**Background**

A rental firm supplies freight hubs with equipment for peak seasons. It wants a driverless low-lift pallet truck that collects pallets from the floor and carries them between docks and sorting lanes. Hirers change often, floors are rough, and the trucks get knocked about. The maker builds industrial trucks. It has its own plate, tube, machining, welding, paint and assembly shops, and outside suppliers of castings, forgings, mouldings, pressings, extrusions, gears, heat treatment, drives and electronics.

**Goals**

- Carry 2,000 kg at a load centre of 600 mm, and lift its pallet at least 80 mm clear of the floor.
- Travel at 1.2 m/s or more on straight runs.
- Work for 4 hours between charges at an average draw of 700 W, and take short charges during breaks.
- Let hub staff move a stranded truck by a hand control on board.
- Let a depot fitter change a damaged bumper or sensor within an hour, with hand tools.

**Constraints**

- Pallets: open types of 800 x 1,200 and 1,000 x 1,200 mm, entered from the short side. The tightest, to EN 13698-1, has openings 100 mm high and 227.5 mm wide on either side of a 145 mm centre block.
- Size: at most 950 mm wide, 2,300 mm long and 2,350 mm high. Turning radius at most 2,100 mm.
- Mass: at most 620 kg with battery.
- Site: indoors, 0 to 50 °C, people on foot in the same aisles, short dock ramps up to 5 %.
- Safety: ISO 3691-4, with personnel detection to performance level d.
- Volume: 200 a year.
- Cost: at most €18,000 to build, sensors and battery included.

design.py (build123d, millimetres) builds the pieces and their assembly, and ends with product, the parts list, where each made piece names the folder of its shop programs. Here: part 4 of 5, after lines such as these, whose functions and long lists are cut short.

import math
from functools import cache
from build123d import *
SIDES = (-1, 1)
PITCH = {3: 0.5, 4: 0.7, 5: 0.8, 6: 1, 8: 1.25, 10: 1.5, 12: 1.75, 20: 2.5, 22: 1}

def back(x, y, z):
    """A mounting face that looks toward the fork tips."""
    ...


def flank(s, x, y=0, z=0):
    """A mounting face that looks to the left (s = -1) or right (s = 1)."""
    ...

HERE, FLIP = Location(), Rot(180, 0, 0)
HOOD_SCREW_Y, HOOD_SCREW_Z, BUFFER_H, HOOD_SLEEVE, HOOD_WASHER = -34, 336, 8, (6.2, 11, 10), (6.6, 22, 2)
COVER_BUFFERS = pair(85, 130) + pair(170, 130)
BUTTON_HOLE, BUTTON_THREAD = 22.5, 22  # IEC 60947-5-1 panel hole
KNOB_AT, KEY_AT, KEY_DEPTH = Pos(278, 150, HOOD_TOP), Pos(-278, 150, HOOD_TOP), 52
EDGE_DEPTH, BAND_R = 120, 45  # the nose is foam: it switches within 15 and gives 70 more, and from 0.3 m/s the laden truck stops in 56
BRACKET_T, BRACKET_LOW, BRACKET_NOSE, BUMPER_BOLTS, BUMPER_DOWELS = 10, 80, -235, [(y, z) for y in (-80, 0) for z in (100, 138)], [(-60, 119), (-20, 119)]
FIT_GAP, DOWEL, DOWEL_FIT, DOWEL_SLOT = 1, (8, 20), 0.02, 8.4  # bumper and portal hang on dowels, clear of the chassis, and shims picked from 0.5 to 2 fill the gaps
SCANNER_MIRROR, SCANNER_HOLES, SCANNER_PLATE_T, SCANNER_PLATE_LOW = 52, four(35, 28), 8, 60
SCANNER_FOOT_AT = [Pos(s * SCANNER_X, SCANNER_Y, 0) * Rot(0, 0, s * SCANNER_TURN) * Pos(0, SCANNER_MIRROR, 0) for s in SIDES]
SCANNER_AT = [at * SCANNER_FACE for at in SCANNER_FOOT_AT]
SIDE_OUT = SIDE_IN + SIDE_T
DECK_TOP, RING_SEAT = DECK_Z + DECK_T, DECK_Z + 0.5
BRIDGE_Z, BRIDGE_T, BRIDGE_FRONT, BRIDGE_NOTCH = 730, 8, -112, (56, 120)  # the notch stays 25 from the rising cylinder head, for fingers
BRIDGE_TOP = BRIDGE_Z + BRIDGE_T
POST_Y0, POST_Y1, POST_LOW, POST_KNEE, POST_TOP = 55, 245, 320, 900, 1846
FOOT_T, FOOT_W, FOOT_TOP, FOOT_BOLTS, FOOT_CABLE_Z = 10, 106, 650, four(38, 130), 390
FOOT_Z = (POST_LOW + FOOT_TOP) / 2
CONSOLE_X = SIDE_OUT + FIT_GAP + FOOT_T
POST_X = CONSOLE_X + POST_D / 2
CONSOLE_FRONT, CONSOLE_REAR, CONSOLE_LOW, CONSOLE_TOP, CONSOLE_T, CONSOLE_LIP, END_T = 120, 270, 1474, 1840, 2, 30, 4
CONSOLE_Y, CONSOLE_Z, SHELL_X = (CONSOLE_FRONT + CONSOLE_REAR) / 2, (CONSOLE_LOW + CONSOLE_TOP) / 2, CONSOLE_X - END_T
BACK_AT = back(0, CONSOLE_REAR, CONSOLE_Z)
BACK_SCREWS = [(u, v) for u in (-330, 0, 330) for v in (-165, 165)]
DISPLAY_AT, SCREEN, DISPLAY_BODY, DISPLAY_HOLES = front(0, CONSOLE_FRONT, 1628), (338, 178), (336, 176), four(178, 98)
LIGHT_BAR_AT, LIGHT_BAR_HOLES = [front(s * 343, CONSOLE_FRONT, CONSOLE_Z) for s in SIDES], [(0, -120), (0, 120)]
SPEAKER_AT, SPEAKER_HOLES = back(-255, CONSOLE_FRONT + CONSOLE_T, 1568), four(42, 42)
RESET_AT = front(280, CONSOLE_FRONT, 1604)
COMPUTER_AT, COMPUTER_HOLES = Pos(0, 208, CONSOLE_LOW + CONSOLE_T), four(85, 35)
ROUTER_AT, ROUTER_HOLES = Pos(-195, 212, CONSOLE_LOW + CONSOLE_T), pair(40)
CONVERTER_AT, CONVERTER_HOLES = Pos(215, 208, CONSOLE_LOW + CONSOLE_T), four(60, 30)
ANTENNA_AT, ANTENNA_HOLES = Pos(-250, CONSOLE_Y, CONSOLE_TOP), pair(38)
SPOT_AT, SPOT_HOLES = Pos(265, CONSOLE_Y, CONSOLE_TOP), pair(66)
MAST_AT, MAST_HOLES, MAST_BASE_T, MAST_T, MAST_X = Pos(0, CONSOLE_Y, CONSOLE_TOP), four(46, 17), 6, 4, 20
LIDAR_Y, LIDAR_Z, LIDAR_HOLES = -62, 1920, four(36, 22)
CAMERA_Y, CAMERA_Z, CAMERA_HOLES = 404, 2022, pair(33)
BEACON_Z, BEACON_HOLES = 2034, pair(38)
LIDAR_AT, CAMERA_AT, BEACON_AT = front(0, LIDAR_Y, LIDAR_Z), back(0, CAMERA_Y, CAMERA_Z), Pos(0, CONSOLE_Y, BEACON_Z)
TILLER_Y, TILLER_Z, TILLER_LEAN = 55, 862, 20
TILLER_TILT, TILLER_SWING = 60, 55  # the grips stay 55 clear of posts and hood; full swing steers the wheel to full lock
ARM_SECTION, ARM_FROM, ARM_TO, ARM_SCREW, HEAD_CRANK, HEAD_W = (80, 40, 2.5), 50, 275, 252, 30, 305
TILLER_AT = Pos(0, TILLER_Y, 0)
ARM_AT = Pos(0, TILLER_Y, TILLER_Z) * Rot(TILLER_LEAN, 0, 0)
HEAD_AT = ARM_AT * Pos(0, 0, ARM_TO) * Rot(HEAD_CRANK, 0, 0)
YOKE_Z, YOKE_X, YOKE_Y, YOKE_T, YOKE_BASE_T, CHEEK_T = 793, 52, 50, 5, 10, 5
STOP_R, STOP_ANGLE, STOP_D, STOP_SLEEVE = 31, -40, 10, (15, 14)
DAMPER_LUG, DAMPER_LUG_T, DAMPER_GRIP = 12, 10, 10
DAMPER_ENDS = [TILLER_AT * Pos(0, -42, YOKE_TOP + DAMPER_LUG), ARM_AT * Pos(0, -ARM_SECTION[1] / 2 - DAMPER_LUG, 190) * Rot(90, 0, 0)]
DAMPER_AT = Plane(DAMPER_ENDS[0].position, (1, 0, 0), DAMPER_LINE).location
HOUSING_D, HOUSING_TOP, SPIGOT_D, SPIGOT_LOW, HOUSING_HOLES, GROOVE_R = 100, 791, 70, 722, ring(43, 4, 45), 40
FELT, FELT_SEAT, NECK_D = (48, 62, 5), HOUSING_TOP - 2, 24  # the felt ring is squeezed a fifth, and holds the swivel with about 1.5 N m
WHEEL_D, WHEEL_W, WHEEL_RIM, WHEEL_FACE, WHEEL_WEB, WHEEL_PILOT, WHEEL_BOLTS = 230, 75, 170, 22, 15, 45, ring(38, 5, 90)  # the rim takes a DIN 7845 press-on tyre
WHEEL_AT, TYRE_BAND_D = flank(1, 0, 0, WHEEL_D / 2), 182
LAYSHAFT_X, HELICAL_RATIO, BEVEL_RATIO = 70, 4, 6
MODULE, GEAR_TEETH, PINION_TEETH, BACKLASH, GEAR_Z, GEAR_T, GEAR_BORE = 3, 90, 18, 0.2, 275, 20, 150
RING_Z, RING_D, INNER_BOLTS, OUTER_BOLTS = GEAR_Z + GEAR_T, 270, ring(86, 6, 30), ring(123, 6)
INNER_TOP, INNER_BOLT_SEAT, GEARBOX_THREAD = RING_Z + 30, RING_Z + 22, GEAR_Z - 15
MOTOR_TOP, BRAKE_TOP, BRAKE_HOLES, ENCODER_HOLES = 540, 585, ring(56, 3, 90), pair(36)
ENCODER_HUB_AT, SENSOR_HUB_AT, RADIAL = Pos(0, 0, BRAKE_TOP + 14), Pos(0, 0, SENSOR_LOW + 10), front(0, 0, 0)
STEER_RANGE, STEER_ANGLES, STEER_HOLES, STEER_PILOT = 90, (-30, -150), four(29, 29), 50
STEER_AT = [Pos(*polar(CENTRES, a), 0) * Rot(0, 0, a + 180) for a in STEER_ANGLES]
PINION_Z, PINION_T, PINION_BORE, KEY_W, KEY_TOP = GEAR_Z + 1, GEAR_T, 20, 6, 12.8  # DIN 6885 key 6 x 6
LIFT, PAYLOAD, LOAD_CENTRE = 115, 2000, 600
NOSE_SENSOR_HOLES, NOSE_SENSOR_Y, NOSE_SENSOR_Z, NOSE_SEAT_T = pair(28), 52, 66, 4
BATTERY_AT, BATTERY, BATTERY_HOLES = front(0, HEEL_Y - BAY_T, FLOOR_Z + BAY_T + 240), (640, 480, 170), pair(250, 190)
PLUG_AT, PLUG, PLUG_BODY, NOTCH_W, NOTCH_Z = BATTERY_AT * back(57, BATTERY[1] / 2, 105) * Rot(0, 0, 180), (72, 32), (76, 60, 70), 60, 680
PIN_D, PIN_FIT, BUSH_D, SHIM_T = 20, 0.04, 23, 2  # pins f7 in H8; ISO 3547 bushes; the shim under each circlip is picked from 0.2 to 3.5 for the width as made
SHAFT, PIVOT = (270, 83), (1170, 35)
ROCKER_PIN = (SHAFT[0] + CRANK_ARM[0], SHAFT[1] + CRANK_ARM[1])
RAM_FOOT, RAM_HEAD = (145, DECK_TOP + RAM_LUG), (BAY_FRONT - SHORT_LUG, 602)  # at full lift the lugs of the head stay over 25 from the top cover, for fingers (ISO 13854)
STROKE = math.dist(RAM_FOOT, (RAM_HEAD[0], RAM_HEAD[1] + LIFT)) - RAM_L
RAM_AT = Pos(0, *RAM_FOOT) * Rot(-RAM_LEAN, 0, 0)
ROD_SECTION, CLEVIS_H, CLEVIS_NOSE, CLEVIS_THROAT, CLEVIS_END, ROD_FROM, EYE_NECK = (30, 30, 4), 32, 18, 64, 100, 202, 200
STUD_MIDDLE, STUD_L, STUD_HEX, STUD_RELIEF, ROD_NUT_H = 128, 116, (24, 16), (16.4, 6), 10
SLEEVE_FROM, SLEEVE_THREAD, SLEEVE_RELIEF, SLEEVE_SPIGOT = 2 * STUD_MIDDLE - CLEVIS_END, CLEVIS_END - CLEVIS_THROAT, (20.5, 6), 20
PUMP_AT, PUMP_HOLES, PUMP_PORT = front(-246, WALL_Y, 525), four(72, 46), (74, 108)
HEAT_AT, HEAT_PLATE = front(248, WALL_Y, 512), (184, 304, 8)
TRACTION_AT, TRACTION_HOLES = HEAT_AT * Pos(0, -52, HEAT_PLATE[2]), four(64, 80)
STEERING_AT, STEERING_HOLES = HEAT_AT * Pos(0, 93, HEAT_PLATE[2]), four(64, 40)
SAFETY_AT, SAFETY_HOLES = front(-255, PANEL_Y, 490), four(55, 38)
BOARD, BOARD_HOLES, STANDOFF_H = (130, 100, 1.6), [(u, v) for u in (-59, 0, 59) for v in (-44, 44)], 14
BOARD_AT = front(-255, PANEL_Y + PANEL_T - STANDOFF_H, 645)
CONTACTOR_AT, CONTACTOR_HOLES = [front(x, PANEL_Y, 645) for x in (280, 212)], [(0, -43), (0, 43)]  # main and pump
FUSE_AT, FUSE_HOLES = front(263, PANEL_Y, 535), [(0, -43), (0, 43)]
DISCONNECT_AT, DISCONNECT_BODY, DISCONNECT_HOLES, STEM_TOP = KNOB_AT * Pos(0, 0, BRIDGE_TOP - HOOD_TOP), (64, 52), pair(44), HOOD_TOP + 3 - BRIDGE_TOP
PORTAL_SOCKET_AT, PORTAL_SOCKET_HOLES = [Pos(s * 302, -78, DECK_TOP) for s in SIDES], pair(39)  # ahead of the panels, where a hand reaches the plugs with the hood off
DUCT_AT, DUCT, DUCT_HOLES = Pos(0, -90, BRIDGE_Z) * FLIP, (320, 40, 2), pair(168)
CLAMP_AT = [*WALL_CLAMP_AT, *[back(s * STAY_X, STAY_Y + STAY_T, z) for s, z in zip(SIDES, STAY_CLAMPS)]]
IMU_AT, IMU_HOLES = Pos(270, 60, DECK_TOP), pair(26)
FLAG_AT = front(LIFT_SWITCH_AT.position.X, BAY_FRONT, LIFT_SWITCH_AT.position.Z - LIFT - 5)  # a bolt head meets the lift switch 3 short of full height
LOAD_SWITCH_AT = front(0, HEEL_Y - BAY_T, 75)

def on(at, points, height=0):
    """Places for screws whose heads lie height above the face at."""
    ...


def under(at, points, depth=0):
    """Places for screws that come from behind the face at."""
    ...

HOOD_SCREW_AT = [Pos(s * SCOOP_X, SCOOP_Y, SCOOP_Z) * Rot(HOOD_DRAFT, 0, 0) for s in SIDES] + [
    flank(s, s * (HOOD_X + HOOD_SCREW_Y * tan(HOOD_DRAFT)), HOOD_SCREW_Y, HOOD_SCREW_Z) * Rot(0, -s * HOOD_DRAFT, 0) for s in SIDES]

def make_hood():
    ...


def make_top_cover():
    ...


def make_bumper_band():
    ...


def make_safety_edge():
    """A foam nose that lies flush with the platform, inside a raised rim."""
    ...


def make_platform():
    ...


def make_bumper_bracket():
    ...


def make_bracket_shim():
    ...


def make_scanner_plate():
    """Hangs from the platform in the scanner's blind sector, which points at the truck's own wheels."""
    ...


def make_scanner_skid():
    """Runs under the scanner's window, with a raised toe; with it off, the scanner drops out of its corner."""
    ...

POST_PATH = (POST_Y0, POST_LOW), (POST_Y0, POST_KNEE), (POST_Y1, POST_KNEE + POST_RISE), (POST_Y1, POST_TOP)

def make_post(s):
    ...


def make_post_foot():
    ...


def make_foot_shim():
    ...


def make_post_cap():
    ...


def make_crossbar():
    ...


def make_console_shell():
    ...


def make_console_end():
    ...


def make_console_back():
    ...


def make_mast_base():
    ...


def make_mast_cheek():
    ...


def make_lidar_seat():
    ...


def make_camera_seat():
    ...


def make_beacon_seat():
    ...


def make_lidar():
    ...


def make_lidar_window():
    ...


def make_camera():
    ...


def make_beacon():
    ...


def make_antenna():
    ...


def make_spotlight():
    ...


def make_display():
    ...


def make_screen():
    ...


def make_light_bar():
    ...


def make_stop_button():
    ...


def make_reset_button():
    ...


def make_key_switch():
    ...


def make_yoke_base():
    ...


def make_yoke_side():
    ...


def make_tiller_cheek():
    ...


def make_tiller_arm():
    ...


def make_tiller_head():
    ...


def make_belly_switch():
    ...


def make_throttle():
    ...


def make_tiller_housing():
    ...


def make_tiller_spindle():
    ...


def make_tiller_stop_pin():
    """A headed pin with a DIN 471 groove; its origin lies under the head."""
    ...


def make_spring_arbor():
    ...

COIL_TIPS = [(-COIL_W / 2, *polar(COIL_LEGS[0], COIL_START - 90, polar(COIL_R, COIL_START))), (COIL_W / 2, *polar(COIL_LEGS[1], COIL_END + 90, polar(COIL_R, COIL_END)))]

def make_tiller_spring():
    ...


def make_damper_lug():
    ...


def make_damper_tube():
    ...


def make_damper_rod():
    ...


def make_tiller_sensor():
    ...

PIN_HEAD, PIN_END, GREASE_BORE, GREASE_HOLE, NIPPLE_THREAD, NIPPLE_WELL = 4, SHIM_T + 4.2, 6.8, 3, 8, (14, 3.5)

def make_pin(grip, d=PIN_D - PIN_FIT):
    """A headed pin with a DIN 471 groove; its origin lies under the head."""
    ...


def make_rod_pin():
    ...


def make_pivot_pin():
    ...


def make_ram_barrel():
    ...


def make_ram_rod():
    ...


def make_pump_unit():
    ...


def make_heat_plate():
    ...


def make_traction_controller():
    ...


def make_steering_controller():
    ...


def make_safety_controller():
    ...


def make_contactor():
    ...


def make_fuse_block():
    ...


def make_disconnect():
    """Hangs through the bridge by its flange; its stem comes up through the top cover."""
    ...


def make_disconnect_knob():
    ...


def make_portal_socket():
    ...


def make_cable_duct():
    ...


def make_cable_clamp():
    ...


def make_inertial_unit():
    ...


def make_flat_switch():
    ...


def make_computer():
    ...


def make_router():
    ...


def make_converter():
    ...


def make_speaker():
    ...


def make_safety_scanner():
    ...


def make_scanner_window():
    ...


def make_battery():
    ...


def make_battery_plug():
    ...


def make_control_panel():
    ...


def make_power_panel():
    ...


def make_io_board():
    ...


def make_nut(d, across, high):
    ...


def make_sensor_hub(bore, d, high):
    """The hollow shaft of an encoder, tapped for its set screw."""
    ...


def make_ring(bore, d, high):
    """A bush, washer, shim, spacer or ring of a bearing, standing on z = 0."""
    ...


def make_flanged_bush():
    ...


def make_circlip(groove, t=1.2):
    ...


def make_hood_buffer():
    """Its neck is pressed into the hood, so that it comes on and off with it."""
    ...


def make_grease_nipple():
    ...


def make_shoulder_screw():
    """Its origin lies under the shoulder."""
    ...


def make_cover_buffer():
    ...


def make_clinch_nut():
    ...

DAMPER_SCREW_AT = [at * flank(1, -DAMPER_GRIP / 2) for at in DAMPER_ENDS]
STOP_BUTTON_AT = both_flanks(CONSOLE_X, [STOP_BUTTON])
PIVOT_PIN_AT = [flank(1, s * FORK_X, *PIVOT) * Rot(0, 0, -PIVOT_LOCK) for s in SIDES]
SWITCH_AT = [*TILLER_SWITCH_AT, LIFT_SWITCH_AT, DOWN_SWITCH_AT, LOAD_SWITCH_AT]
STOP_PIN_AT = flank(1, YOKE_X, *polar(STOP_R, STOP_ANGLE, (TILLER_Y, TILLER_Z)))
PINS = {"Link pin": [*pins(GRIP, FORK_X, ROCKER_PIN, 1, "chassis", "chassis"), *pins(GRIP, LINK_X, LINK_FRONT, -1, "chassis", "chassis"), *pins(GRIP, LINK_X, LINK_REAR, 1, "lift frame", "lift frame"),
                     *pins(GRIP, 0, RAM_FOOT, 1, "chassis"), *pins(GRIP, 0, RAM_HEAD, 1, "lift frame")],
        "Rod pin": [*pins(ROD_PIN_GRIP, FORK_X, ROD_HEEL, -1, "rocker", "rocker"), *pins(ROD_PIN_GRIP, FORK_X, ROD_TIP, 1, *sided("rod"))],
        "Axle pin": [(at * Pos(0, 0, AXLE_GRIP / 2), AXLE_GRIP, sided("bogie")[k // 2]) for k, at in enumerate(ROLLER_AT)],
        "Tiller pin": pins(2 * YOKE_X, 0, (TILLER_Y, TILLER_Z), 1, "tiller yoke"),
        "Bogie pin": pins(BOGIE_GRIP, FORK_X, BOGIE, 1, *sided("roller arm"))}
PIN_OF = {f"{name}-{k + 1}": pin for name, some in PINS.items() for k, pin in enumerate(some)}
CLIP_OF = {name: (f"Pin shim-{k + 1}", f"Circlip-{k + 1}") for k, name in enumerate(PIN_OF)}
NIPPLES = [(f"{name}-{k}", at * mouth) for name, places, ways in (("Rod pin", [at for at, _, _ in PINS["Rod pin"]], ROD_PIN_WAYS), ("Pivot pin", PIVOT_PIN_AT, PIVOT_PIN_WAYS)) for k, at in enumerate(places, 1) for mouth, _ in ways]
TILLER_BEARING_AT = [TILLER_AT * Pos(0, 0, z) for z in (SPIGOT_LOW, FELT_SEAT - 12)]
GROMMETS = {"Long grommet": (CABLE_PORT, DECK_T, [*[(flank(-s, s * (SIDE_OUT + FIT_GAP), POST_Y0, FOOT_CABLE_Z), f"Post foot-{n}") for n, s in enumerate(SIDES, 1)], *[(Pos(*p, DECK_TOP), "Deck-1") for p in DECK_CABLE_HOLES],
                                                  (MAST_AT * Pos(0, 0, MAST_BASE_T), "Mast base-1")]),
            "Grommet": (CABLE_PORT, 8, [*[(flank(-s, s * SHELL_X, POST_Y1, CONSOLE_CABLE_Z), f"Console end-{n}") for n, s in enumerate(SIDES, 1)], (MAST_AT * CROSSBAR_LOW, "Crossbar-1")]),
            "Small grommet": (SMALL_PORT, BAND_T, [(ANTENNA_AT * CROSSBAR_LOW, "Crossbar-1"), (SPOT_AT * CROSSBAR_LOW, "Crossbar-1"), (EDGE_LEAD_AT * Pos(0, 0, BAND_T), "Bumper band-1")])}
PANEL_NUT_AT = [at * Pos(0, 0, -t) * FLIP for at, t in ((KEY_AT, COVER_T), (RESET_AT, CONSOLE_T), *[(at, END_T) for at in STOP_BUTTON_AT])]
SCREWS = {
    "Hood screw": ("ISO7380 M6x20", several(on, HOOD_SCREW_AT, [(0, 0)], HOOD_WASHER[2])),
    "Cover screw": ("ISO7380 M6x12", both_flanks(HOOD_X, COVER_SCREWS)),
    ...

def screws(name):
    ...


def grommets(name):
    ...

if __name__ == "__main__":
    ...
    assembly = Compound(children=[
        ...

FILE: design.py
        *[at * make_pin(grip) for at, grip, _ in PINS["Link pin"]],  # Link pin
        *[at * make_rod_pin() for at, _, _ in PINS["Rod pin"]],  # Rod pin
        *[at * make_pin(grip) for at, grip, _ in PINS["Axle pin"]],  # Axle pin
        *[at * make_pin(grip) for at, grip, _ in PINS["Tiller pin"]],  # Tiller pin
        *[at * make_pin(grip) for at, grip, _ in PINS["Bogie pin"]],  # Bogie pin
        *[at * make_pivot_pin() for at in PIVOT_PIN_AT],  # Pivot pin
        *[at * make_grease_nipple() for _, at in NIPPLES],  # Grease nipple
        *[at * Pos(0, 0, -grip - SHIM_T - 0.2) * make_ring(PIN_D + 0.1, 28, SHIM_T) for at, grip, _ in PIN_OF.values()],  # Pin shim
        *[at * Pos(0, 0, -grip - SHIM_T - 1.65) * make_circlip(19) for at, grip, _ in PIN_OF.values()],  # Circlip
        RAM_AT * make_ram_barrel(),  # Lift cylinder barrel-1
        RAM_AT * make_ram_rod(),  # Lift cylinder rod-1
        PUMP_AT * make_pump_unit(),  # Hydraulic power unit-1
        BATTERY_AT * make_battery(),  # Battery-1
        PLUG_AT * make_battery_plug(),  # Battery plug-1
        DISCONNECT_AT * make_disconnect(),  # Battery disconnect-1
        DISCONNECT_AT * Pos(0, 0, STEM_TOP) * make_disconnect_knob(),  # Disconnect knob-1
        *[at * make_portal_socket() for at in PORTAL_SOCKET_AT],  # Portal socket
        DUCT_AT * make_cable_duct(),  # Cable duct-1
        *[at * make_cable_clamp() for at in CLAMP_AT],  # Cable clamp
        HEAT_AT * make_heat_plate(),  # Heat plate-1
        TRACTION_AT * make_traction_controller(),  # Traction controller-1
        STEERING_AT * make_steering_controller(),  # Steering controller-1
        HERE * make_control_panel(),  # Control panel-1
        HERE * make_power_panel(),  # Power panel-1
        SAFETY_AT * make_safety_controller(),  # Safety controller-1
        BOARD_AT * make_io_board(),  # IO board-1
        *[at * make_ring(3, 4.2, STANDOFF_H) for at in on(BOARD_AT, BOARD_HOLES, -STANDOFF_H)],  # Standoff
        *[at * make_contactor() for at in CONTACTOR_AT],  # Contactor
        FUSE_AT * make_fuse_block(),  # Fuse block-1
        IMU_AT * make_inertial_unit(),  # Inertial unit-1
        *[at * make_flat_switch() for at in SWITCH_AT[:-1]],  # Proximity switch
        LOAD_SWITCH_AT * make_flat_switch(),  # Load switch-1
        FLAG_AT * make_nut(10, 16, 5),  # Flag nut-1
        HERE * make_bumper_band(),  # Bumper band-1
        HERE * make_platform(),  # Bumper platform-1
        HERE * make_safety_edge(),  # Safety edge-1
        *[Pos(s * (SIDE_OUT + FIT_GAP + BRACKET_T / 2), 0, 0) * make_bumper_bracket() for s in SIDES],  # Bumper bracket
        *[Pos(s * (SIDE_OUT + FIT_GAP / 2), 0, 0) * make_bracket_shim() for s in SIDES],  # Bracket shim
        *[at * make_scanner_plate() for at in SCANNER_FOOT_AT],  # Scanner plate
        *[at * make_scanner_skid() for at in SCANNER_FOOT_AT],  # Scanner skid
        *[at * make_safety_scanner() for at in SCANNER_AT],  # Safety scanner
        *[at * make_scanner_window() for at in SCANNER_AT],  # Safety scanner window
        HERE * make_hood(),  # Hood-1
        *[at * make_hood_buffer() for at in HOOD_SCREW_AT],  # Hood buffer
        *[at * FLIP * make_ring(*HOOD_SLEEVE) for at in HOOD_SCREW_AT],  # Hood sleeve
        *[at * make_ring(*HOOD_WASHER) for at in HOOD_SCREW_AT],  # Hood washer
        HERE * make_top_cover(),  # Top cover-1
        *[Pos(*p, BRIDGE_TOP) * make_cover_buffer() for p in COVER_BUFFERS],  # Cover buffer
        *[at * make_stop_button() for at in STOP_BUTTON_AT],  # Emergency stop button

        KEY_AT * make_key_switch(),  # Key switch-1
        RESET_AT * make_reset_button(),  # Reset button-1
        *[at * make_nut(BUTTON_THREAD, 27, 5) for at in PANEL_NUT_AT],  # Panel nut
        Pos(-POST_X, 0, 0) * make_post(-1),  # Left post-1
        Pos(POST_X, 0, 0) * make_post(1),  # Right post-1
        *[flank(1, s * (CONSOLE_X - FOOT_T / 2), POST_Y0, FOOT_Z) * make_post_foot() for s in SIDES],  # Post foot
        *[flank(1, s * (SIDE_OUT + FIT_GAP / 2), POST_Y0, FOOT_Z) * make_foot_shim() for s in SIDES],  # Foot shim
        *[Pos(s * POST_X, *POST_PATH[-1]) * make_post_cap() for s in SIDES],  # Post cap
        *[Pos(s * POST_X, *POST_PATH[0]) * FLIP * make_post_cap() for s in SIDES],  # Post cap
        HERE * make_crossbar(),  # Crossbar-1
        HERE * make_console_shell(),  # Console shell-1
        *[Pos(s * (SHELL_X + END_T / 2), 0, 0) * make_console_end() for s in SIDES],  # Console end
        BACK_AT * make_console_back(),  # Console back-1
        *[at * make_clinch_nut() for at in under(BACK_AT, BACK_SCREWS, CONSOLE_T)],  # Clinch nut
        DISPLAY_AT * make_display(),  # Display-1
        DISPLAY_AT * make_screen(),  # Display screen-1
        *[at * make_light_bar() for at in LIGHT_BAR_AT],  # Light bar
        SPEAKER_AT * make_speaker(),  # Speaker-1
        COMPUTER_AT * make_computer(),  # Computer-1
        ROUTER_AT * make_router(),  # Ethernet switch-1
        CONVERTER_AT * make_converter(),  # DC converter-1
        ANTENNA_AT * make_antenna(),  # Antenna-1
        SPOT_AT * make_spotlight(),  # Warning spotlight-1
        MAST_AT * make_mast_base(),  # Mast base-1
        *[Pos(s * MAST_X, 0, 0) * make_mast_cheek() for s in SIDES],  # Mast cheek
        LIDAR_AT * make_lidar_seat(),  # Lidar seat-1
        CAMERA_AT * make_camera_seat(),  # Camera seat-1
        BEACON_AT * make_beacon_seat(),  # Beacon seat-1
        LIDAR_AT * make_lidar(),  # Navigation lidar-1
        LIDAR_AT * make_lidar_window(),  # Navigation lidar window-1
        CAMERA_AT * make_camera(),  # Pallet camera-1
        BEACON_AT * make_beacon(),  # Beacon-1
        TILLER_AT * make_tiller_housing(),  # Tiller housing-1
        *[at * make_ring(25, 32, 12) for at in TILLER_BEARING_AT],  # Tiller bearing inner
        *[at * make_ring(32.2, 47, 12) for at in TILLER_BEARING_AT],  # Tiller bearing outer
        TILLER_AT * make_tiller_spindle(),  # Tiller spindle-1
        TILLER_AT * Pos(0, 0, SPIGOT_LOW - 1.35) * make_circlip(23.9),  # Spindle circlip-1
        TILLER_AT * make_tiller_sensor(),  # Tiller angle sensor-1
        TILLER_AT * SENSOR_HUB_AT * make_sensor_hub(20, 30, 16),  # Tiller angle sensor hub-1
        TILLER_AT * Pos(0, 0, FELT_SEAT) * make_ring(*FELT),  # Friction ring-1
        TILLER_AT * make_yoke_base(),  # Yoke base-1
        *[TILLER_AT * Pos(s * (YOKE_X - YOKE_T / 2), 0, 0) * make_yoke_side() for s in SIDES],  # Yoke side
        STOP_PIN_AT * make_tiller_stop_pin(),  # Tiller stop pin-1
        STOP_PIN_AT * Pos(0, 0, -2 * YOKE_X - 1.45) * make_circlip(9.6, 1),  # Stop pin circlip-1
        *[STOP_PIN_AT * Pos(0, 0, s * (YOKE_X - YOKE_T - 0.2 - STOP_SLEEVE[1] / 2) - YOKE_X - STOP_SLEEVE[1] / 2) * make_ring(STOP_D - 0.3, *STOP_SLEEVE) for s in SIDES],  # Stop sleeve
        *[at * Pos(-(DAMPER_GRIP + DAMPER_LUG_T) / 2, 0, 0) * make_damper_lug() for at in DAMPER_ENDS],  # Damper lug
        DAMPER_AT * make_damper_tube(),  # Tiller damper tube-1
        DAMPER_AT * make_damper_rod(),  # Tiller damper rod-1
        *[at * make_shoulder_screw() for at in DAMPER_SCREW_AT],  # Damper screw
        flank(1, 0, TILLER_Y, TILLER_Z) * make_spring_arbor(),  # Spring arbor-1
        Pos(0, TILLER_Y, TILLER_Z) * make_tiller_spring(),  # Tiller spring-1
        ARM_AT * make_tiller_arm(),  # Tiller arm-1
        *[ARM_AT * Pos(s * (ARM_SECTION[0] + CHEEK_T) / 2, 0, 0) * make_tiller_cheek() for s in SIDES],  # Tiller cheek
        *[flank(s, s * (ARM_SECTION[0] / 2 + CHEEK_T), TILLER_Y, TILLER_Z) * make_flanged_bush() for s in SIDES],  # Tiller bush
        HEAD_AT * make_tiller_head(),  # Tiller head-1
        HEAD_AT * make_belly_switch(),  # Belly switch-1
        *[HEAD_AT * Pos(s * 56, 0, 210) * make_throttle() for s in SIDES],  # Throttle
        *grommets("Long grommet"),  # Long grommet
        *grommets("Grommet"),  # Grommet
        *grommets("Small grommet"),  # Small grommet
        *screws("Hood screw"),  # Hood screw
        *screws("Cover screw"),  # Cover screw
        *screws("Lid screw"),  # Lid screw
        *screws("Bumper bolt"),  # Bumper bolt
        *screws("Post screw"),  # Post screw
        *screws("Scanner screw"),  # Scanner screw
        *screws("Skid screw with thread lock"),  # Skid screw with thread lock
        *screws("Back screw"),  # Back screw
        *screws("Display screw"),  # Display screw
        *screws("Console screw"),  # Console screw
        *screws("Mast screw"),  # Mast screw
        *screws("Lamp screw"),  # Lamp screw
        *screws("Sensor screw"),  # Sensor screw
        *screws("Housing screw"),  # Housing screw
        *screws("Angle sensor screw"),  # Angle sensor screw
        *screws("Swivel stop screw with thread lock"),  # Swivel stop screw with thread lock
        *screws("Head screw"),  # Head screw
        *screws("Switch screw"),  # Switch screw
        *screws("Flag bolt"),  # Flag bolt
        *screws("Caster bolt with thread lock"),  # Caster bolt with thread lock
        *screws("End screw with thread lock"),  # End screw with thread lock
        *screws("Wheel bolt with thread lock"),  # Wheel bolt with thread lock
        *screws("Gearbox screw with thread lock"),  # Gearbox screw with thread lock
        *screws("Motor screw with thread lock"),  # Motor screw with thread lock
        *screws("Ring screw with thread lock"),  # Ring screw with thread lock
        *screws("Brake screw with thread lock"),  # Brake screw with thread lock
        *screws("Encoder screw"),  # Encoder screw
        *screws("Set screw with thread lock"),  # Set screw with thread lock
        *screws("Steering screw with thread lock"),  # Steering screw with thread lock
        *screws("Pinion screw with thread lock"),  # Pinion screw with thread lock
        *screws("Stop screw with thread lock"),  # Stop screw with thread lock
        *screws("Pump screw"),  # Pump screw
        *screws("Controller screw"),  # Controller screw
        *screws("Panel screw"),  # Panel screw
        *screws("Contactor screw"),  # Contactor screw
        *screws("Module screw"),  # Module screw
        *screws("Board screw"),  # Board screw
        *screws("Battery screw"),  # Battery screw
        *screws("Clamp screw"),  # Clamp screw
        *screws("Pivot screw with thread lock"),  # Pivot screw with thread lock
        *screws("Tip sensor screw"),  # Tip sensor screw
    ])

    X, Y, Z, MX, MY, MZ = [1, 0, 0], [0, 1, 0], [0, 0, 1], [-1, 0, 0], [0, -1, 0], [0, 0, -1]
    OUT = [MX, X]

    def c(name, *numbers):
        return [f"{name}-{k}" for k in numbers or (1,)]

    def each(*names):
        return [f"{name}-1" for name in names]

    def upto(name, last, first=1):
        return c(name, *range(first, last + 1))

    def every(name):
        return upto(name, len(SCREWS[name][1]))

    def two(name, k):
        """The two copies that belong to side or roller k."""
        return c(name, 2 * k + 1, 2 * k + 2)

    def made(material, finish, *names):
        return {name: {"folder": name.lower().replace(" ", "_"), "material": material, "finish": finish} for name in names}

    def bought(what, finish, grams, material="aluminium 6061-T6", **more):
        return {"bought": what, "finish": finish, "grams": grams, "material": material, **more}

    def threads(d, points, start, end, at=HERE, male=False):
        return [{"male": male, "d": d, "pitch": PITCH[d], "from": list((at * Pos(*p, start)).position), "to": list((at * Pos(*p, end)).position)} for p in points]

    def put(way, travel, *copies):
        return [{"put": [copy], "from": way, "travel": travel} for some in copies for copy in some]

    def unit(way, travel, copies):
        return [{"put": copies, "from": way, "travel": travel}]

    def along(copies, *path):
        return [{"put": copies, "path": list(path)}]

    def group(name, *steps):
        return [{"group": name, "steps": [step for some in steps for step in some]}]

    def start(*copies):
        return [{"put": [copy for some in copies for copy in some]}]

    def outward(at):
        return [round(v, 4) for v in Plane(at).z_dir]

    def way_in(copy, at, travel, *then):
        return along([copy], [v * travel for v in outward(at)], *then) if then else put(outward(at), travel, [copy])

    def screw_in(name, *numbers, more=2, then=()):
        size, places = SCREWS[name]
        return [step for k in numbers or range(1, len(places) + 1) for step in way_in(f"{name}-{k}", places[k - 1], float(size.split("x")[1]) + more, *then)]

    def pin_in(*names, more=6, then=(), clip_then=()):
        return [step for name in names for at, grip, _ in [PIN_OF[name]] for step in way_in(name, at, grip + SHIM_T + more, *then) + [s for copy in CLIP_OF[name] for s in way_in(copy, at * FLIP, 6.5, *clip_then)]]

    def nipples_in(*names):
        return [step for k, (pin, at) in enumerate(NIPPLES, 1) if pin in names for step in way_in(f"Grease nipple-{k}", at, 11)]

    def grommets_in(*hosts):
        return [step for name, (_, length, seats) in GROMMETS.items() for k, (at, host) in enumerate(seats, 1) if host in hosts for step in way_in(f"{name}-{k}", at, length + 3)]

    def joined(kind, host, *others):
        return [[other, host, kind] for some in others for other in some]

    S355, S235, BLACK, ZINC, STEEL = "structural steel S355", "mild steel S235", "#17181a paint", "zinc steel", "steel C45"
    GEARBOX, MOTOR = "helical and spiral bevel gearbox 24:1 for a 230 mm wheel and a fixed motor, tapered roller bearings, oil bath", "induction traction motor 24 V 2.2 kW, 7.5 N m at 2800 rpm"
    GEARMOTOR, STEER_ENCODER = "geared DC motor 24 V 200 W 3000 rpm with encoder, 60:1", "absolute multiturn safety encoder with bearing block, CANopen Safety, PL d, 24 V"
    BRAKE, ENCODER, TILLER_SENSOR = "spring-applied brake 24 V 30 W, 21 N m", "two-channel hollow-shaft safety encoder 24 V", "two-channel hollow-shaft angle sensor 5 V"
    RING, CASTER, RAM = "four-point slewing ring bearing 150 x 270 x 31.5 with a dowel hole and slot, inner ring counterbored, sealed", "swivel caster 125 x 50, polyurethane, 500 kg", f"hydraulic cylinder 50/35 x {LIFT}, single acting, 200 bar"
    HEAD, SCANNER, LIDAR = "tiller head with throttles, lift buttons and belly switch, CAN, 24 V", "safety laser scanner 275 degrees, PL d, 24 V 4 W", "navigation lidar 270 degrees, 40 m, 24 V 8 W"
    DISPLAY, DAMPER = "touch display 15 inch, 24 V 15 W", "hydraulic damper 15/6 x 70 with eyes, 120 N at 0.1 m/s in extension, free in compression"
    TYRE = f"press-on tyre DIN 7845 {WHEEL_D}/{WHEEL_W}-{WHEEL_RIM}, cast polyurethane of 93 Shore A on a steel band, 1000 kg"
    BARREL = threads(BUTTON_THREAD, [(0, 0)], 0, -14, male=True)
    # A wrapped bush is sold oversize for its H7 seat, and is drawn as pressed in
    wrapped = lambda size, grams, lining="PTFE lined": bought(f"wrapped plain bearing bush ISO 3547 {size}, {lining}", "bronze", grams, "phosphor bronze")
    pieces = {
        **made(S355, BLACK, "Deck", "Bulkhead", "Bridge", "Side plate", "Long lug", "Link post", "Short lug", "Caster guide", "Bay wall", "Heel plate", "Fork", "Fork gusset", "Bell crank", "Cross tube", "Upper link", "Push rod", "Rod eye", "Rod sleeve",
               "Bumper bracket", "Post foot", "Tiller spindle", "Cylinder lug", "Fork strip", "Pivot pad", "Scanner plate", "Scanner skid"),
        **made("cast steel", BLACK, "Fork nose"),
        **made("galvanised steel DX51D", ZINC, "Bracket shim", "Foot shim"),
        **made(S355, ZINC, "Caster post", "Caster carrier", "End washer", "Steering stop", "Clevis", "Bogie plate", "Roller hub"),
        **made(S235, BLACK, "Bay shell", "Bay floor", "Bumper band", "Bumper platform", "Left post", "Right post", "Crossbar", "Console end", "Mast base", "Mast cheek", "Lidar seat", "Camera seat",
               "Beacon seat", "Yoke base", "Yoke side", "Tiller arm", "Tiller cheek", "Damper lug", "Cable stay"),
        **made("steel DC01", BLACK, "Bay lid", "Console shell", "Console back"),
        **made("steel DC01", "#e24e1c paint", "Top cover"),
        **made("ABS", "#e24e1c plastic", "Hood"),
        **made(S235, ZINC, "Control panel", "Power panel"),
        **made("alloy steel 42CrMo4", "blackened steel", "Master gear", "Steering pinion", "Link pin", "Rod pin", "Axle pin", "Tiller pin", "Bogie pin", "Pivot pin", "Tiller stop pin", "Rod stud"),
        **made("hardened shaft steel", "steel", "Cross shaft"),
        **made("alloy steel 42CrMo4", BLACK, "Roller arm"),
        **made("ductile iron", "dark grey paint", "Drive wheel centre"),
        **made("TPU", "#a8321e plastic", "Roller tread"),  # polyurethane of 93 Shore A
        **made("spring steel", "blackened steel", "Caster spring", "Tiller spring"),
        **made("aluminium 6061-T6", "aluminium", "Heat plate"),
        **made("aluminium 6061-T6", "black anodised aluminium", "Tiller housing"),
        **made("acetal (POM)", "black plastic", "Spring arbor"),
        **made("FR4", "green plastic", "IO board"),
        **{name: {"bought": size} for name, (size, _) in SCREWS.items()},
        "Rod lock nut": {"bought": "ISO4035 M20"}, "Flag nut": {"bought": "ISO4035 M10"}, "Dowel": {"bought": "ISO2338 8x20"}, "Clinch nut": {"bought": "CLINCH M5"}, "Standoff": {"bought": f"STANDOFF M3x{STANDOFF_H}"},
        "Left-hand lock nut": bought("thin nut DIN 439 M20, left-hand", ZINC, 35, STEEL, threads=threads(20, [(0, 0)], 0, ROD_NUT_H)),
        "Roller bearing inner": {"bought": "BEARING 6204"}, "Roller bearing outer": {"bought": "BEARING 6204"}, "Tiller bearing inner": {"bought": "BEARING 6005"}, "Tiller bearing outer": {"bought": "BEARING 6005"},
        "Bush": wrapped("20 x 23 x 20", 15), "Bogie bush": wrapped("20 x 23 x 10", 8), "Shaft bush": wrapped("35 x 39 x 40", 70), "Guide bush": wrapped("30 x 34 x 25", 38), "Tiller bush": wrapped("20 x 23 x 6.5 flanged", 8),
        "Rod bush": wrapped("20 x 23 x 25", 19, "POM lined with grease pockets"),
        "Grease nipple": bought("flush grease nipple DIN 3405 M8", ZINC, 3, STEEL, threads=threads(NIPPLE_THREAD, [(0, 0)], 0, -6, male=True)),
        "Pin shim": bought("shim washer DIN 988 20 x 28 x 2", "steel", 5, STEEL),
        "Bump ring": bought("rubber ring 29 x 40 x 6", "black rubber", 4, "rubber NBR"),
        "Stop sleeve": bought("polyurethane sleeve 10 x 15 x 14, 70 Shore D", "black rubber", 2, "TPU"),
        "Tiller damper tube": bought(DAMPER, "black paint", 85, STEEL), "Tiller damper rod": bought(DAMPER, "chrome", 35, STEEL),
        "Damper screw": bought("shoulder screw ISO 7379 8 x 10, M6", "blackened steel", 11, STEEL, threads=threads(6, [(0, 0)], 0, -11, male=True)),
        "Circlip": bought("circlip DIN 471 20 x 1.2", "blackened steel", 2, "spring steel", flexible=True),
        "Spindle circlip": bought("circlip DIN 471 25 x 1.2", "blackened steel", 2, "spring steel", flexible=True),
        "Stop pin circlip": bought("circlip DIN 471 10 x 1", "blackened steel", 0.4, "spring steel", flexible=True),
        "Friction ring": bought("oiled felt ring 48 x 62 x 5", "grey felt", 2, "felt"),
        "Roller shim": bought("shim washer DIN 988 20 x 28 x 2", "steel", 5, STEEL),
        "Pinion washer": bought("washer DIN 440 R9", ZINC, 13, S235),
        "Hood buffer": bought("rubber buffer 11 x 22 x 8 with a neck for a 14 mm hole", "black rubber", 3, "rubber"),
        "Hood sleeve": bought("steel spacer 6.2 x 11 x 10", ZINC, 5, S235), "Hood washer": bought("washer ISO 7094 M6, 22 x 2", "blackened steel", 5, S235),
        "Cover buffer": bought("parabolic buffer 30 x 36 with M8 stud", "black rubber", 35, "rubber", threads=threads(8, [(0, 0)], 0, -BRIDGE_T, male=True)),
        "Post cap": bought("ribbed tube plug for 50 x 3", "black rubber", 14, "TPE"),
        **{name: bought(f"rubber grommet {d} x {length}", "black rubber", 3, "rubber EPDM") for name, (d, length, _) in GROMMETS.items()},
        "Panel nut": bought("panel nut M22 x 1", "black plastic", 3, "PA6-GF30", threads=threads(BUTTON_THREAD, [(0, 0)], 0, 5)),
        "Drive tyre": bought(TYRE, "#a8321e plastic", 1450, "TPU"), "Drive tyre band": bought(TYRE, "steel", 1950, S235),
        "Caster plate": bought(CASTER, ZINC, 950, S235), "Caster fork": bought(CASTER, ZINC, 1100, S235), "Caster wheel": bought(CASTER, "#a8321e plastic", 1500, "cast iron"),
        "Gearbox case": bought(GEARBOX, "dark grey paint", 14000, "cast iron", threads=threads(8, INNER_BOLTS, GEAR_Z, GEARBOX_THREAD)),
        "Gearbox input pinion": bought(GEARBOX, "steel", 250, STEEL), "Gearbox layshaft": bought(GEARBOX, "steel", 1300, STEEL),
        "Gearbox axle": bought(GEARBOX, "steel", 3400, STEEL, threads=threads(12, WHEEL_BOLTS, WHEEL_FACE, 39, WHEEL_AT)),
        "Slewing inner ring": bought(RING, "steel", 3300, STEEL), "Slewing outer ring": bought(RING, "steel", 6000, STEEL, threads=threads(8, OUTER_BOLTS, RING_SEAT, RING_Z + 3)),
        "Traction motor stator": bought(MOTOR, "aluminium", 14000, threads=threads(6, BRAKE_HOLES, MOTOR_TOP, MOTOR_TOP - 13)), "Traction motor rotor": bought(MOTOR, "steel", 6500, STEEL),
        "Brake": bought(BRAKE, "blackened steel", 3000, STEEL, threads=threads(4, ENCODER_HOLES, BRAKE_TOP, BRAKE_TOP - 9)), "Brake disc": bought(BRAKE, "steel", 250, STEEL),
        "Traction encoder": bought(ENCODER, "black plastic", 220), "Traction encoder hub": bought(ENCODER, "steel", 40, STEEL, threads=threads(4, [(0, 0)], 10, 5, RADIAL)),
        "Steering gearmotor": bought(GEARMOTOR, "black paint", 4600), "Steering gearmotor shaft": bought(GEARMOTOR, "steel", 380, STEEL, threads=threads(8, [(0, 0)], PINION_Z + 1, PINION_Z + 20)),
        "Steering encoder": bought(STEER_ENCODER, "aluminium", 750), "Steering encoder shaft": bought(STEER_ENCODER, "steel", 380, STEEL, threads=threads(8, [(0, 0)], PINION_Z + 1, PINION_Z + 20)),
        "Lift cylinder barrel": bought(RAM, "black paint", 2500, STEEL), "Lift cylinder rod": bought(RAM, "chrome", 1600, STEEL),
        "Hydraulic power unit": bought("hydraulic power unit 24 V 2.2 kW, 5.6 l/min, with tank, check valve, 150 bar relief valve, lowering solenoid with a 9 l/min flow regulator, and EMC filter", "dark grey paint", 13000),
        "Battery": bought("lithium iron phosphate battery 25.6 V 210 Ah with BMS protection, 250 A fuse, thermistors, CAN, charging socket and charger interlock", "#2a4f8f paint", 75000, S235, threads=threads(8, BATTERY_HOLES, 0, 14)),
        "Battery plug": bought("battery plug 320 A with handle, two poles and four pilot contacts, keyed", "black plastic", 650, "PA6-GF30"),
        "Battery disconnect": bought("emergency battery disconnect switch 250 A with two auxiliary contacts", "black plastic", 480, "PA6-GF30", threads=threads(8, [(0, 0)], STEM_TOP, STEM_TOP + 10, male=True)),
        "Disconnect knob": bought("mushroom knob 40 mm, M8", "#7d1512 plastic", 25, "PA6", threads=threads(8, [(0, 0)], 0, 13)),
        "Portal socket": bought("connector block with three keyed M12 sockets, 12 A", "black plastic", 110, "PBT-GF30"),
        "Cable duct": bought("slotted wiring duct 40 x 40 with lid", "grey plastic", 130, "PVC"),
        "Cable clamp": bought("rubber-lined cable clamp 50 x 14", "black plastic", 15, "PA6-GF30"),
        "Traction controller": bought("AC motor controller 24 V 250 A with safe torque off and brake output, CAN", "black plastic", 1700),
        "Steering controller": bought("steering motor controller 24 V 40 A with safe torque off, CAN", "black plastic", 600),
        "Safety controller": bought("safety controller PL d with speed monitor, 24 V 6 W", "yellow plastic", 650, "PC"),
        "Contactor": bought("DC contactor 250 A, coil 24 V 12 W", "grey plastic", 650, "PA6-GF30"),
        "Fuse block": bought("fuse block with fuses 175 A, 150 A, 40 A, 10 A and 7.5 A, and a two-pole 30 A relay", "black plastic", 480, "PA6-GF30"),
        "Inertial unit": bought("inertial measurement unit, CAN, 24 V 1 W", "aluminium", 80),
        "Proximity switch": bought("inductive proximity switch 32 x 20 x 8, range 5 mm, PNP, 24 V", "yellow plastic", 20, "PBT-GF30"),
        "Load switch": bought("diffuse photoelectric switch 32 x 20 x 8, range 60 mm, PNP, 24 V", "black plastic", 20, "PBT-GF30"),
        "Fork-tip sensor": bought("time-of-flight pallet sensor 108 degrees, 24 V 2 W", "#301018 plastic", 140, "PC", threads=threads(4, NOSE_SENSOR_HOLES, 0, -9)),
        "Safety edge": bought(f"pressure-sensitive safety bumper ISO 13856-3, preformed foam in a polyurethane skin, {EDGE_DEPTH} deep at the front, 70 of overtravel", "#333436 rubber", 2900, "foam"),
        "Safety scanner": bought(SCANNER, "black plastic", 650, threads=threads(5, SCANNER_HOLES, 0, 10)), "Safety scanner window": bought(SCANNER, "#1a1012 plastic", 80, "PC"),
        "Emergency stop button": bought("emergency stop button 22 mm, two NC contacts", "#7d1512 plastic", 60, "PA6", threads=BARREL),
        "Key switch": bought("key switch 22 mm, off, manual and automatic, with lead and plug", "black plastic", 60, "PA6", threads=BARREL),
        "Reset button": bought("reset push button 22 mm", "steel", 40, "stainless steel 304", threads=BARREL),
        "Display": bought(DISPLAY, "black plastic", 2400, threads=threads(4, DISPLAY_HOLES, 0, 7.5)), "Display screen": bought(DISPLAY, "#f4f4fa plastic", 380, "glass"),
        "Light bar": bought("LED light bar 24 V 4 W", "#77787a plastic", 110, "PC", threads=threads(4, LIGHT_BAR_HOLES, 0, 8)),
        "Speaker": bought("voice speaker 24 V 10 W", "black plastic", 300, "ABS", threads=threads(4, SPEAKER_HOLES, 0, 9)),
        "Computer": bought("fanless industrial computer 24 V 35 W", "aluminium", 1800, threads=threads(4, COMPUTER_HOLES, 0, 10)),
        "Ethernet switch": bought("Ethernet switch with wireless client, 24 V 7 W", "dark grey paint", 420, threads=threads(4, ROUTER_HOLES, 0, 10)),
        "DC converter": bought("isolated DC converter 24 V to 24 V, 150 W", "aluminium", 700, threads=threads(4, CONVERTER_HOLES, 0, 10)),
        "Antenna": bought("dual-band Wi-Fi antenna", "#2c2d2f plastic", 180, "ASA"),
        "Warning spotlight": bought("blue warning spotlight 24 V 10 W with bracket", "black paint", 650),
        "Navigation lidar": bought(LIDAR, "black paint", 1100, threads=threads(5, LIDAR_HOLES, 0, 10)), "Navigation lidar window": bought(LIDAR, "#1a1012 plastic", 150, "PC"),
        "Pallet camera": bought("stereo depth camera 24 V 5 W", "#5d6366 paint", 350, threads=threads(5, CAMERA_HOLES, 0, 10)),
        "Beacon": bought("LED warning beacon 24 V 5 W", "#d8283c plastic", 220, "PC", threads=threads(5, BEACON_HOLES, 0, 10)),
        "Tiller angle sensor": bought(TILLER_SENSOR, "black plastic", 90, "PBT-GF30"), "Tiller angle sensor hub": bought(TILLER_SENSOR, "steel", 30, STEEL, threads=threads(4, [(0, 0)], 15, 10, RADIAL)),
        "Tiller head": bought(HEAD, "black plastic", 1300, "PA6-GF30", threads=[t for s in SIDES for t in threads(6, [(0, 0)], -0.1, -12, Rot(-HEAD_CRANK, 0, 0) * flank(s, s * (ARM_SECTION[0] / 2 - ARM_SECTION[2]), 0, ARM_SCREW - ARM_TO))]),
        "Belly switch": bought(HEAD, "#5c2a1a plastic", 70, "PA6-GF30"), "Throttle": bought(HEAD, "#b09878 plastic", 15, "PA6-GF30"),
    }
    pieces["Rod stud"]["threads"] = [t for end in (HERE, FLIP) for t in threads(20, [(0, 0)], STUD_L / 2, STUD_HEX[1] / 2 + STUD_RELIEF[1], end, male=True)]
    pieces["Rod sleeve"]["threads"] = threads(20, [(0, 0)], 0, SLEEVE_THREAD)
    pieces["Clevis"]["threads"] = threads(20, [(0, 0)], CLEVIS_END, CLEVIS_THROAT, back(0, 0, 0))

    bodies = {
        "chassis": each("Deck"),
        "drive unit": each("Gearbox case", "Master gear", "Slewing inner ring") + every("Gearbox screw with thread lock"),
        "drive wheel": each("Gearbox axle", "Drive wheel centre", "Drive tyre", "Drive tyre band") + every("Wheel bolt with thread lock"),
        "layshaft": each("Gearbox layshaft"),
        "traction rotor": each("Gearbox input pinion", "Traction motor rotor", "Brake disc", "Traction encoder hub", "Set screw with thread lock"),
        "steering pinion": each("Steering gearmotor shaft", "Steering pinion", "Pinion washer", "Pinion screw with thread lock"),
        "encoder pinion": each("Steering encoder shaft") + c("Steering pinion", 2) + c("Pinion washer", 2) + c("Pinion screw with thread lock", 2),
        "rocker": each("Cross tube") + c("Bell crank", 1, 2) + c("Shaft bush", 1, 2) + c("Bush", 1, 2),
        "lift frame": each("Bay shell", "Bay wall", "Bay floor", "Bay lid", "Cross shaft", "Battery", "Battery plug") + [n for name in ("Fork", "Fork nose", "Fork-tip sensor", "Heel plate") for n in c(name, 1, 2)] + upto("Short lug", 6)
        + upto("Fork gusset", 4) + upto("Fork strip", 4) + upto("Pivot pad", 4) + c("Cable clamp", 1, 2) + upto("Clamp screw", 4) + each("Load switch", "Flag bolt", "Flag nut") + c("End washer", 3, 4) + c("End screw with thread lock", 3, 4) + c("Switch screw", 9, 10) + every("Lid screw") + every("Battery screw") + every("Tip sensor screw")
        + c("Pivot pin", 1, 2) + every("Pivot screw with thread lock"),
        "cylinder barrel": each("Lift cylinder barrel"),
        "cylinder rod": each("Lift cylinder rod"),
        "tiller yoke": c("Yoke side", 1, 2) + each("Yoke base", "Tiller spindle", "Spindle circlip", "Tiller angle sensor hub", "Tiller stop pin", "Stop pin circlip", "Spring arbor", "Tiller spring", "Swivel stop screw with thread lock", "Damper lug", "Damper screw")
        + c("Proximity switch", 1, 2) + c("Stop sleeve", 1, 2) + c("Set screw with thread lock", 2) + upto("Switch screw", 4) + c("Tiller bearing inner", 1, 2),
        "damper tube": each("Tiller damper tube"),
        "damper rod": each("Tiller damper rod"),
        "tiller": each("Tiller arm", "Tiller head", "Belly switch") + c("Damper lug", 2) + c("Damper screw", 2) + [n for name in ("Tiller cheek", "Tiller bush", "Throttle", "Head screw") for n in c(name, 1, 2)],
    }
    hinge = lambda name, parent, body, at, axis=X, **more: {"name": name, "type": "hinge", "on": parent, "moves": body, "at": list(at), "axis": axis, **more}
    joints = [
        hinge("steering", "chassis", "drive unit", (0, 0, RING_Z), Z, range=[-STEER_RANGE, STEER_RANGE]),  # the controller's limits; the dog meets its posts 3 degrees further
        hinge("traction", "drive unit", "drive wheel", WHEEL_AT.position),
        hinge("layshaft", "drive unit", "layshaft", (LAYSHAFT_X, 0, 250), Z),
        hinge("traction rotor", "drive unit", "traction rotor", (0, 0, 440), Z),
        *[hinge(name, "chassis", name, (at * Pos(0, 0, PINION_Z)).position, Z) for name, at in zip(("steering pinion", "encoder pinion"), STEER_AT)],
        hinge("cylinder foot", "chassis", "cylinder barrel", (0, *RAM_FOOT)),
        {"name": "lift", "type": "slide", "on": "cylinder barrel", "moves": "cylinder rod", "at": list((RAM_AT * Pos(0, 0, 120)).position), "axis": outward(RAM_AT), "range": [0, round(STROKE, 2)]},
        hinge("rocker", "chassis", "rocker", (0, *ROCKER_PIN)),
        hinge("lift frame", "rocker", "lift frame", (0, *SHAFT)),
        hinge("tiller swivel", "chassis", "tiller yoke", (0, TILLER_Y, HOUSING_TOP), Z, range=[-TILLER_SWING, TILLER_SWING], holds_by=each("Friction ring", "Yoke base")),
        hinge("tiller tilt", "tiller yoke", "tiller", (0, TILLER_Y, TILLER_Z), range=[0, TILLER_TILT]),
        hinge("damper foot", "tiller yoke", "damper tube", DAMPER_AT.position),
        {"name": "damper", "type": "slide", "on": "damper tube", "moves": "damper rod", "at": list((DAMPER_AT * Pos(0, 0, 130)).position), "axis": outward(DAMPER_AT)},
    ]
    loops = [{"between": ["cylinder rod", "lift frame"], "at": [0, *RAM_HEAD], "axis": X}, {"between": ["damper rod", "tiller"], "at": list(DAMPER_ENDS[1].position), "axis": X}]
    stops = [{"joint": "lift", "at": at, "between": each("Lift cylinder rod", "Lift cylinder barrel")} for at in (0, round(STROKE, 2))]
    stops += [{"joint": "tiller swivel", "at": s * TILLER_SWING, "between": each("Swivel stop screw with thread lock", "Tiller housing")} for s in SIDES]
    stops += [{"joint": "tiller tilt", "at": at, "between": each("Tiller cheek", "Stop sleeve")} for at in (0, TILLER_TILT)]
    springs = [{"copy": "Tiller spring-1", **{end: [body, [tip[0], TILLER_Y + tip[1], TILLER_Z + tip[2]]] for end, body, tip in zip(("from", "to"), ("tiller yoke", "tiller"), COIL_TIPS)}}]
    wheels = [["traction", "Drive tyre-1"]]
    joins = [
        *joined("weld", "Deck-1", each("Bulkhead"), c("Side plate", 1, 2), upto("Long lug", 4), upto("Link post", 4), c("Cylinder lug", 1, 2), c("Caster guide", 1, 2), c("Cable stay", 1, 2)),
        *joined("press", "Side plate-1", upto("Dowel", 4)), *joined("press", "Side plate-2", upto("Dowel", 8, 5)), *joined("press", "Deck-1", c("Dowel", 9, 10)), *joined("press", "Hood-1", upto("Hood buffer", 4)),
        *joined("weld", "Bulkhead-1", c("Side plate", 1, 2)),
        *joined("weld", "Bridge-1", each("Bulkhead"), c("Side plate", 1, 2), upto("Link post", 4)),
        *joined("weld", "Bay shell-1", each("Bay wall", "Bay floor"), c("Fork", 1, 2), c("Heel plate", 1, 2)),
        *joined("weld", "Bay wall-1", each("Bay floor"), c("Fork gusset", 1, 3), upto("Short lug", 6)),
        *joined("weld", "Bay floor-1", c("Heel plate", 1, 2)),
        *[j for host in each("Bay floor", "Bay shell") for j in joined("weld", host, upto("Fork gusset", 4))],
        *joined("weld", "Cross tube-1", c("Bell crank", 1, 2)), *joined("press", "Cross tube-1", c("Shaft bush", 1, 2)),
        *joined("weld", "Bumper platform-1", each("Bumper band"), c("Bumper bracket", 1, 2), c("Scanner plate", 1, 2)), *joined("glue", "Bumper band-1", each("Safety edge")),
        *joined("weld", "Console shell-1", c("Console end", 1, 2)), *joined("press", "Console shell-1", upto("Clinch nut", 6)), *joined("press", "Control panel-1", upto("Standoff", 6)),
        *[j for cheek in c("Mast cheek", 1, 2) for j in joined("weld", cheek, each("Mast base", "Lidar seat", "Camera seat", "Beacon seat"))],
        *joined("weld", "Tiller arm-1", c("Tiller cheek", 1, 2), c("Damper lug", 2)), *joined("weld", "Yoke base-1", each("Tiller spindle", "Damper lug"), c("Yoke side", 1, 2)), *joined("press", "Tiller stop pin-1", c("Stop sleeve", 1, 2)),
        *joined("press", "Tiller housing-1", c("Tiller bearing outer", 1, 2)), *joined("press", "Tiller spindle-1", c("Tiller bearing inner", 1, 2)),
        *joined("press", "Traction motor rotor-1", each("Gearbox input pinion", "Brake disc")),  # both go onto the keyed shaft before the motor is set on; the disc floats on its hub
        *joined("press", "Drive wheel centre-1", each("Drive tyre band")),
        *joined("press", "Battery-1", each("Battery plug")),  # held by its sprung contacts, and pulled by hand
        *[[f"{name}-{k}", host, "press"] for name, (_, _, seats) in GROMMETS.items() for k, (_, host) in enumerate(seats, 1)],
    ]
    bogie_steps, caster_steps = [], []
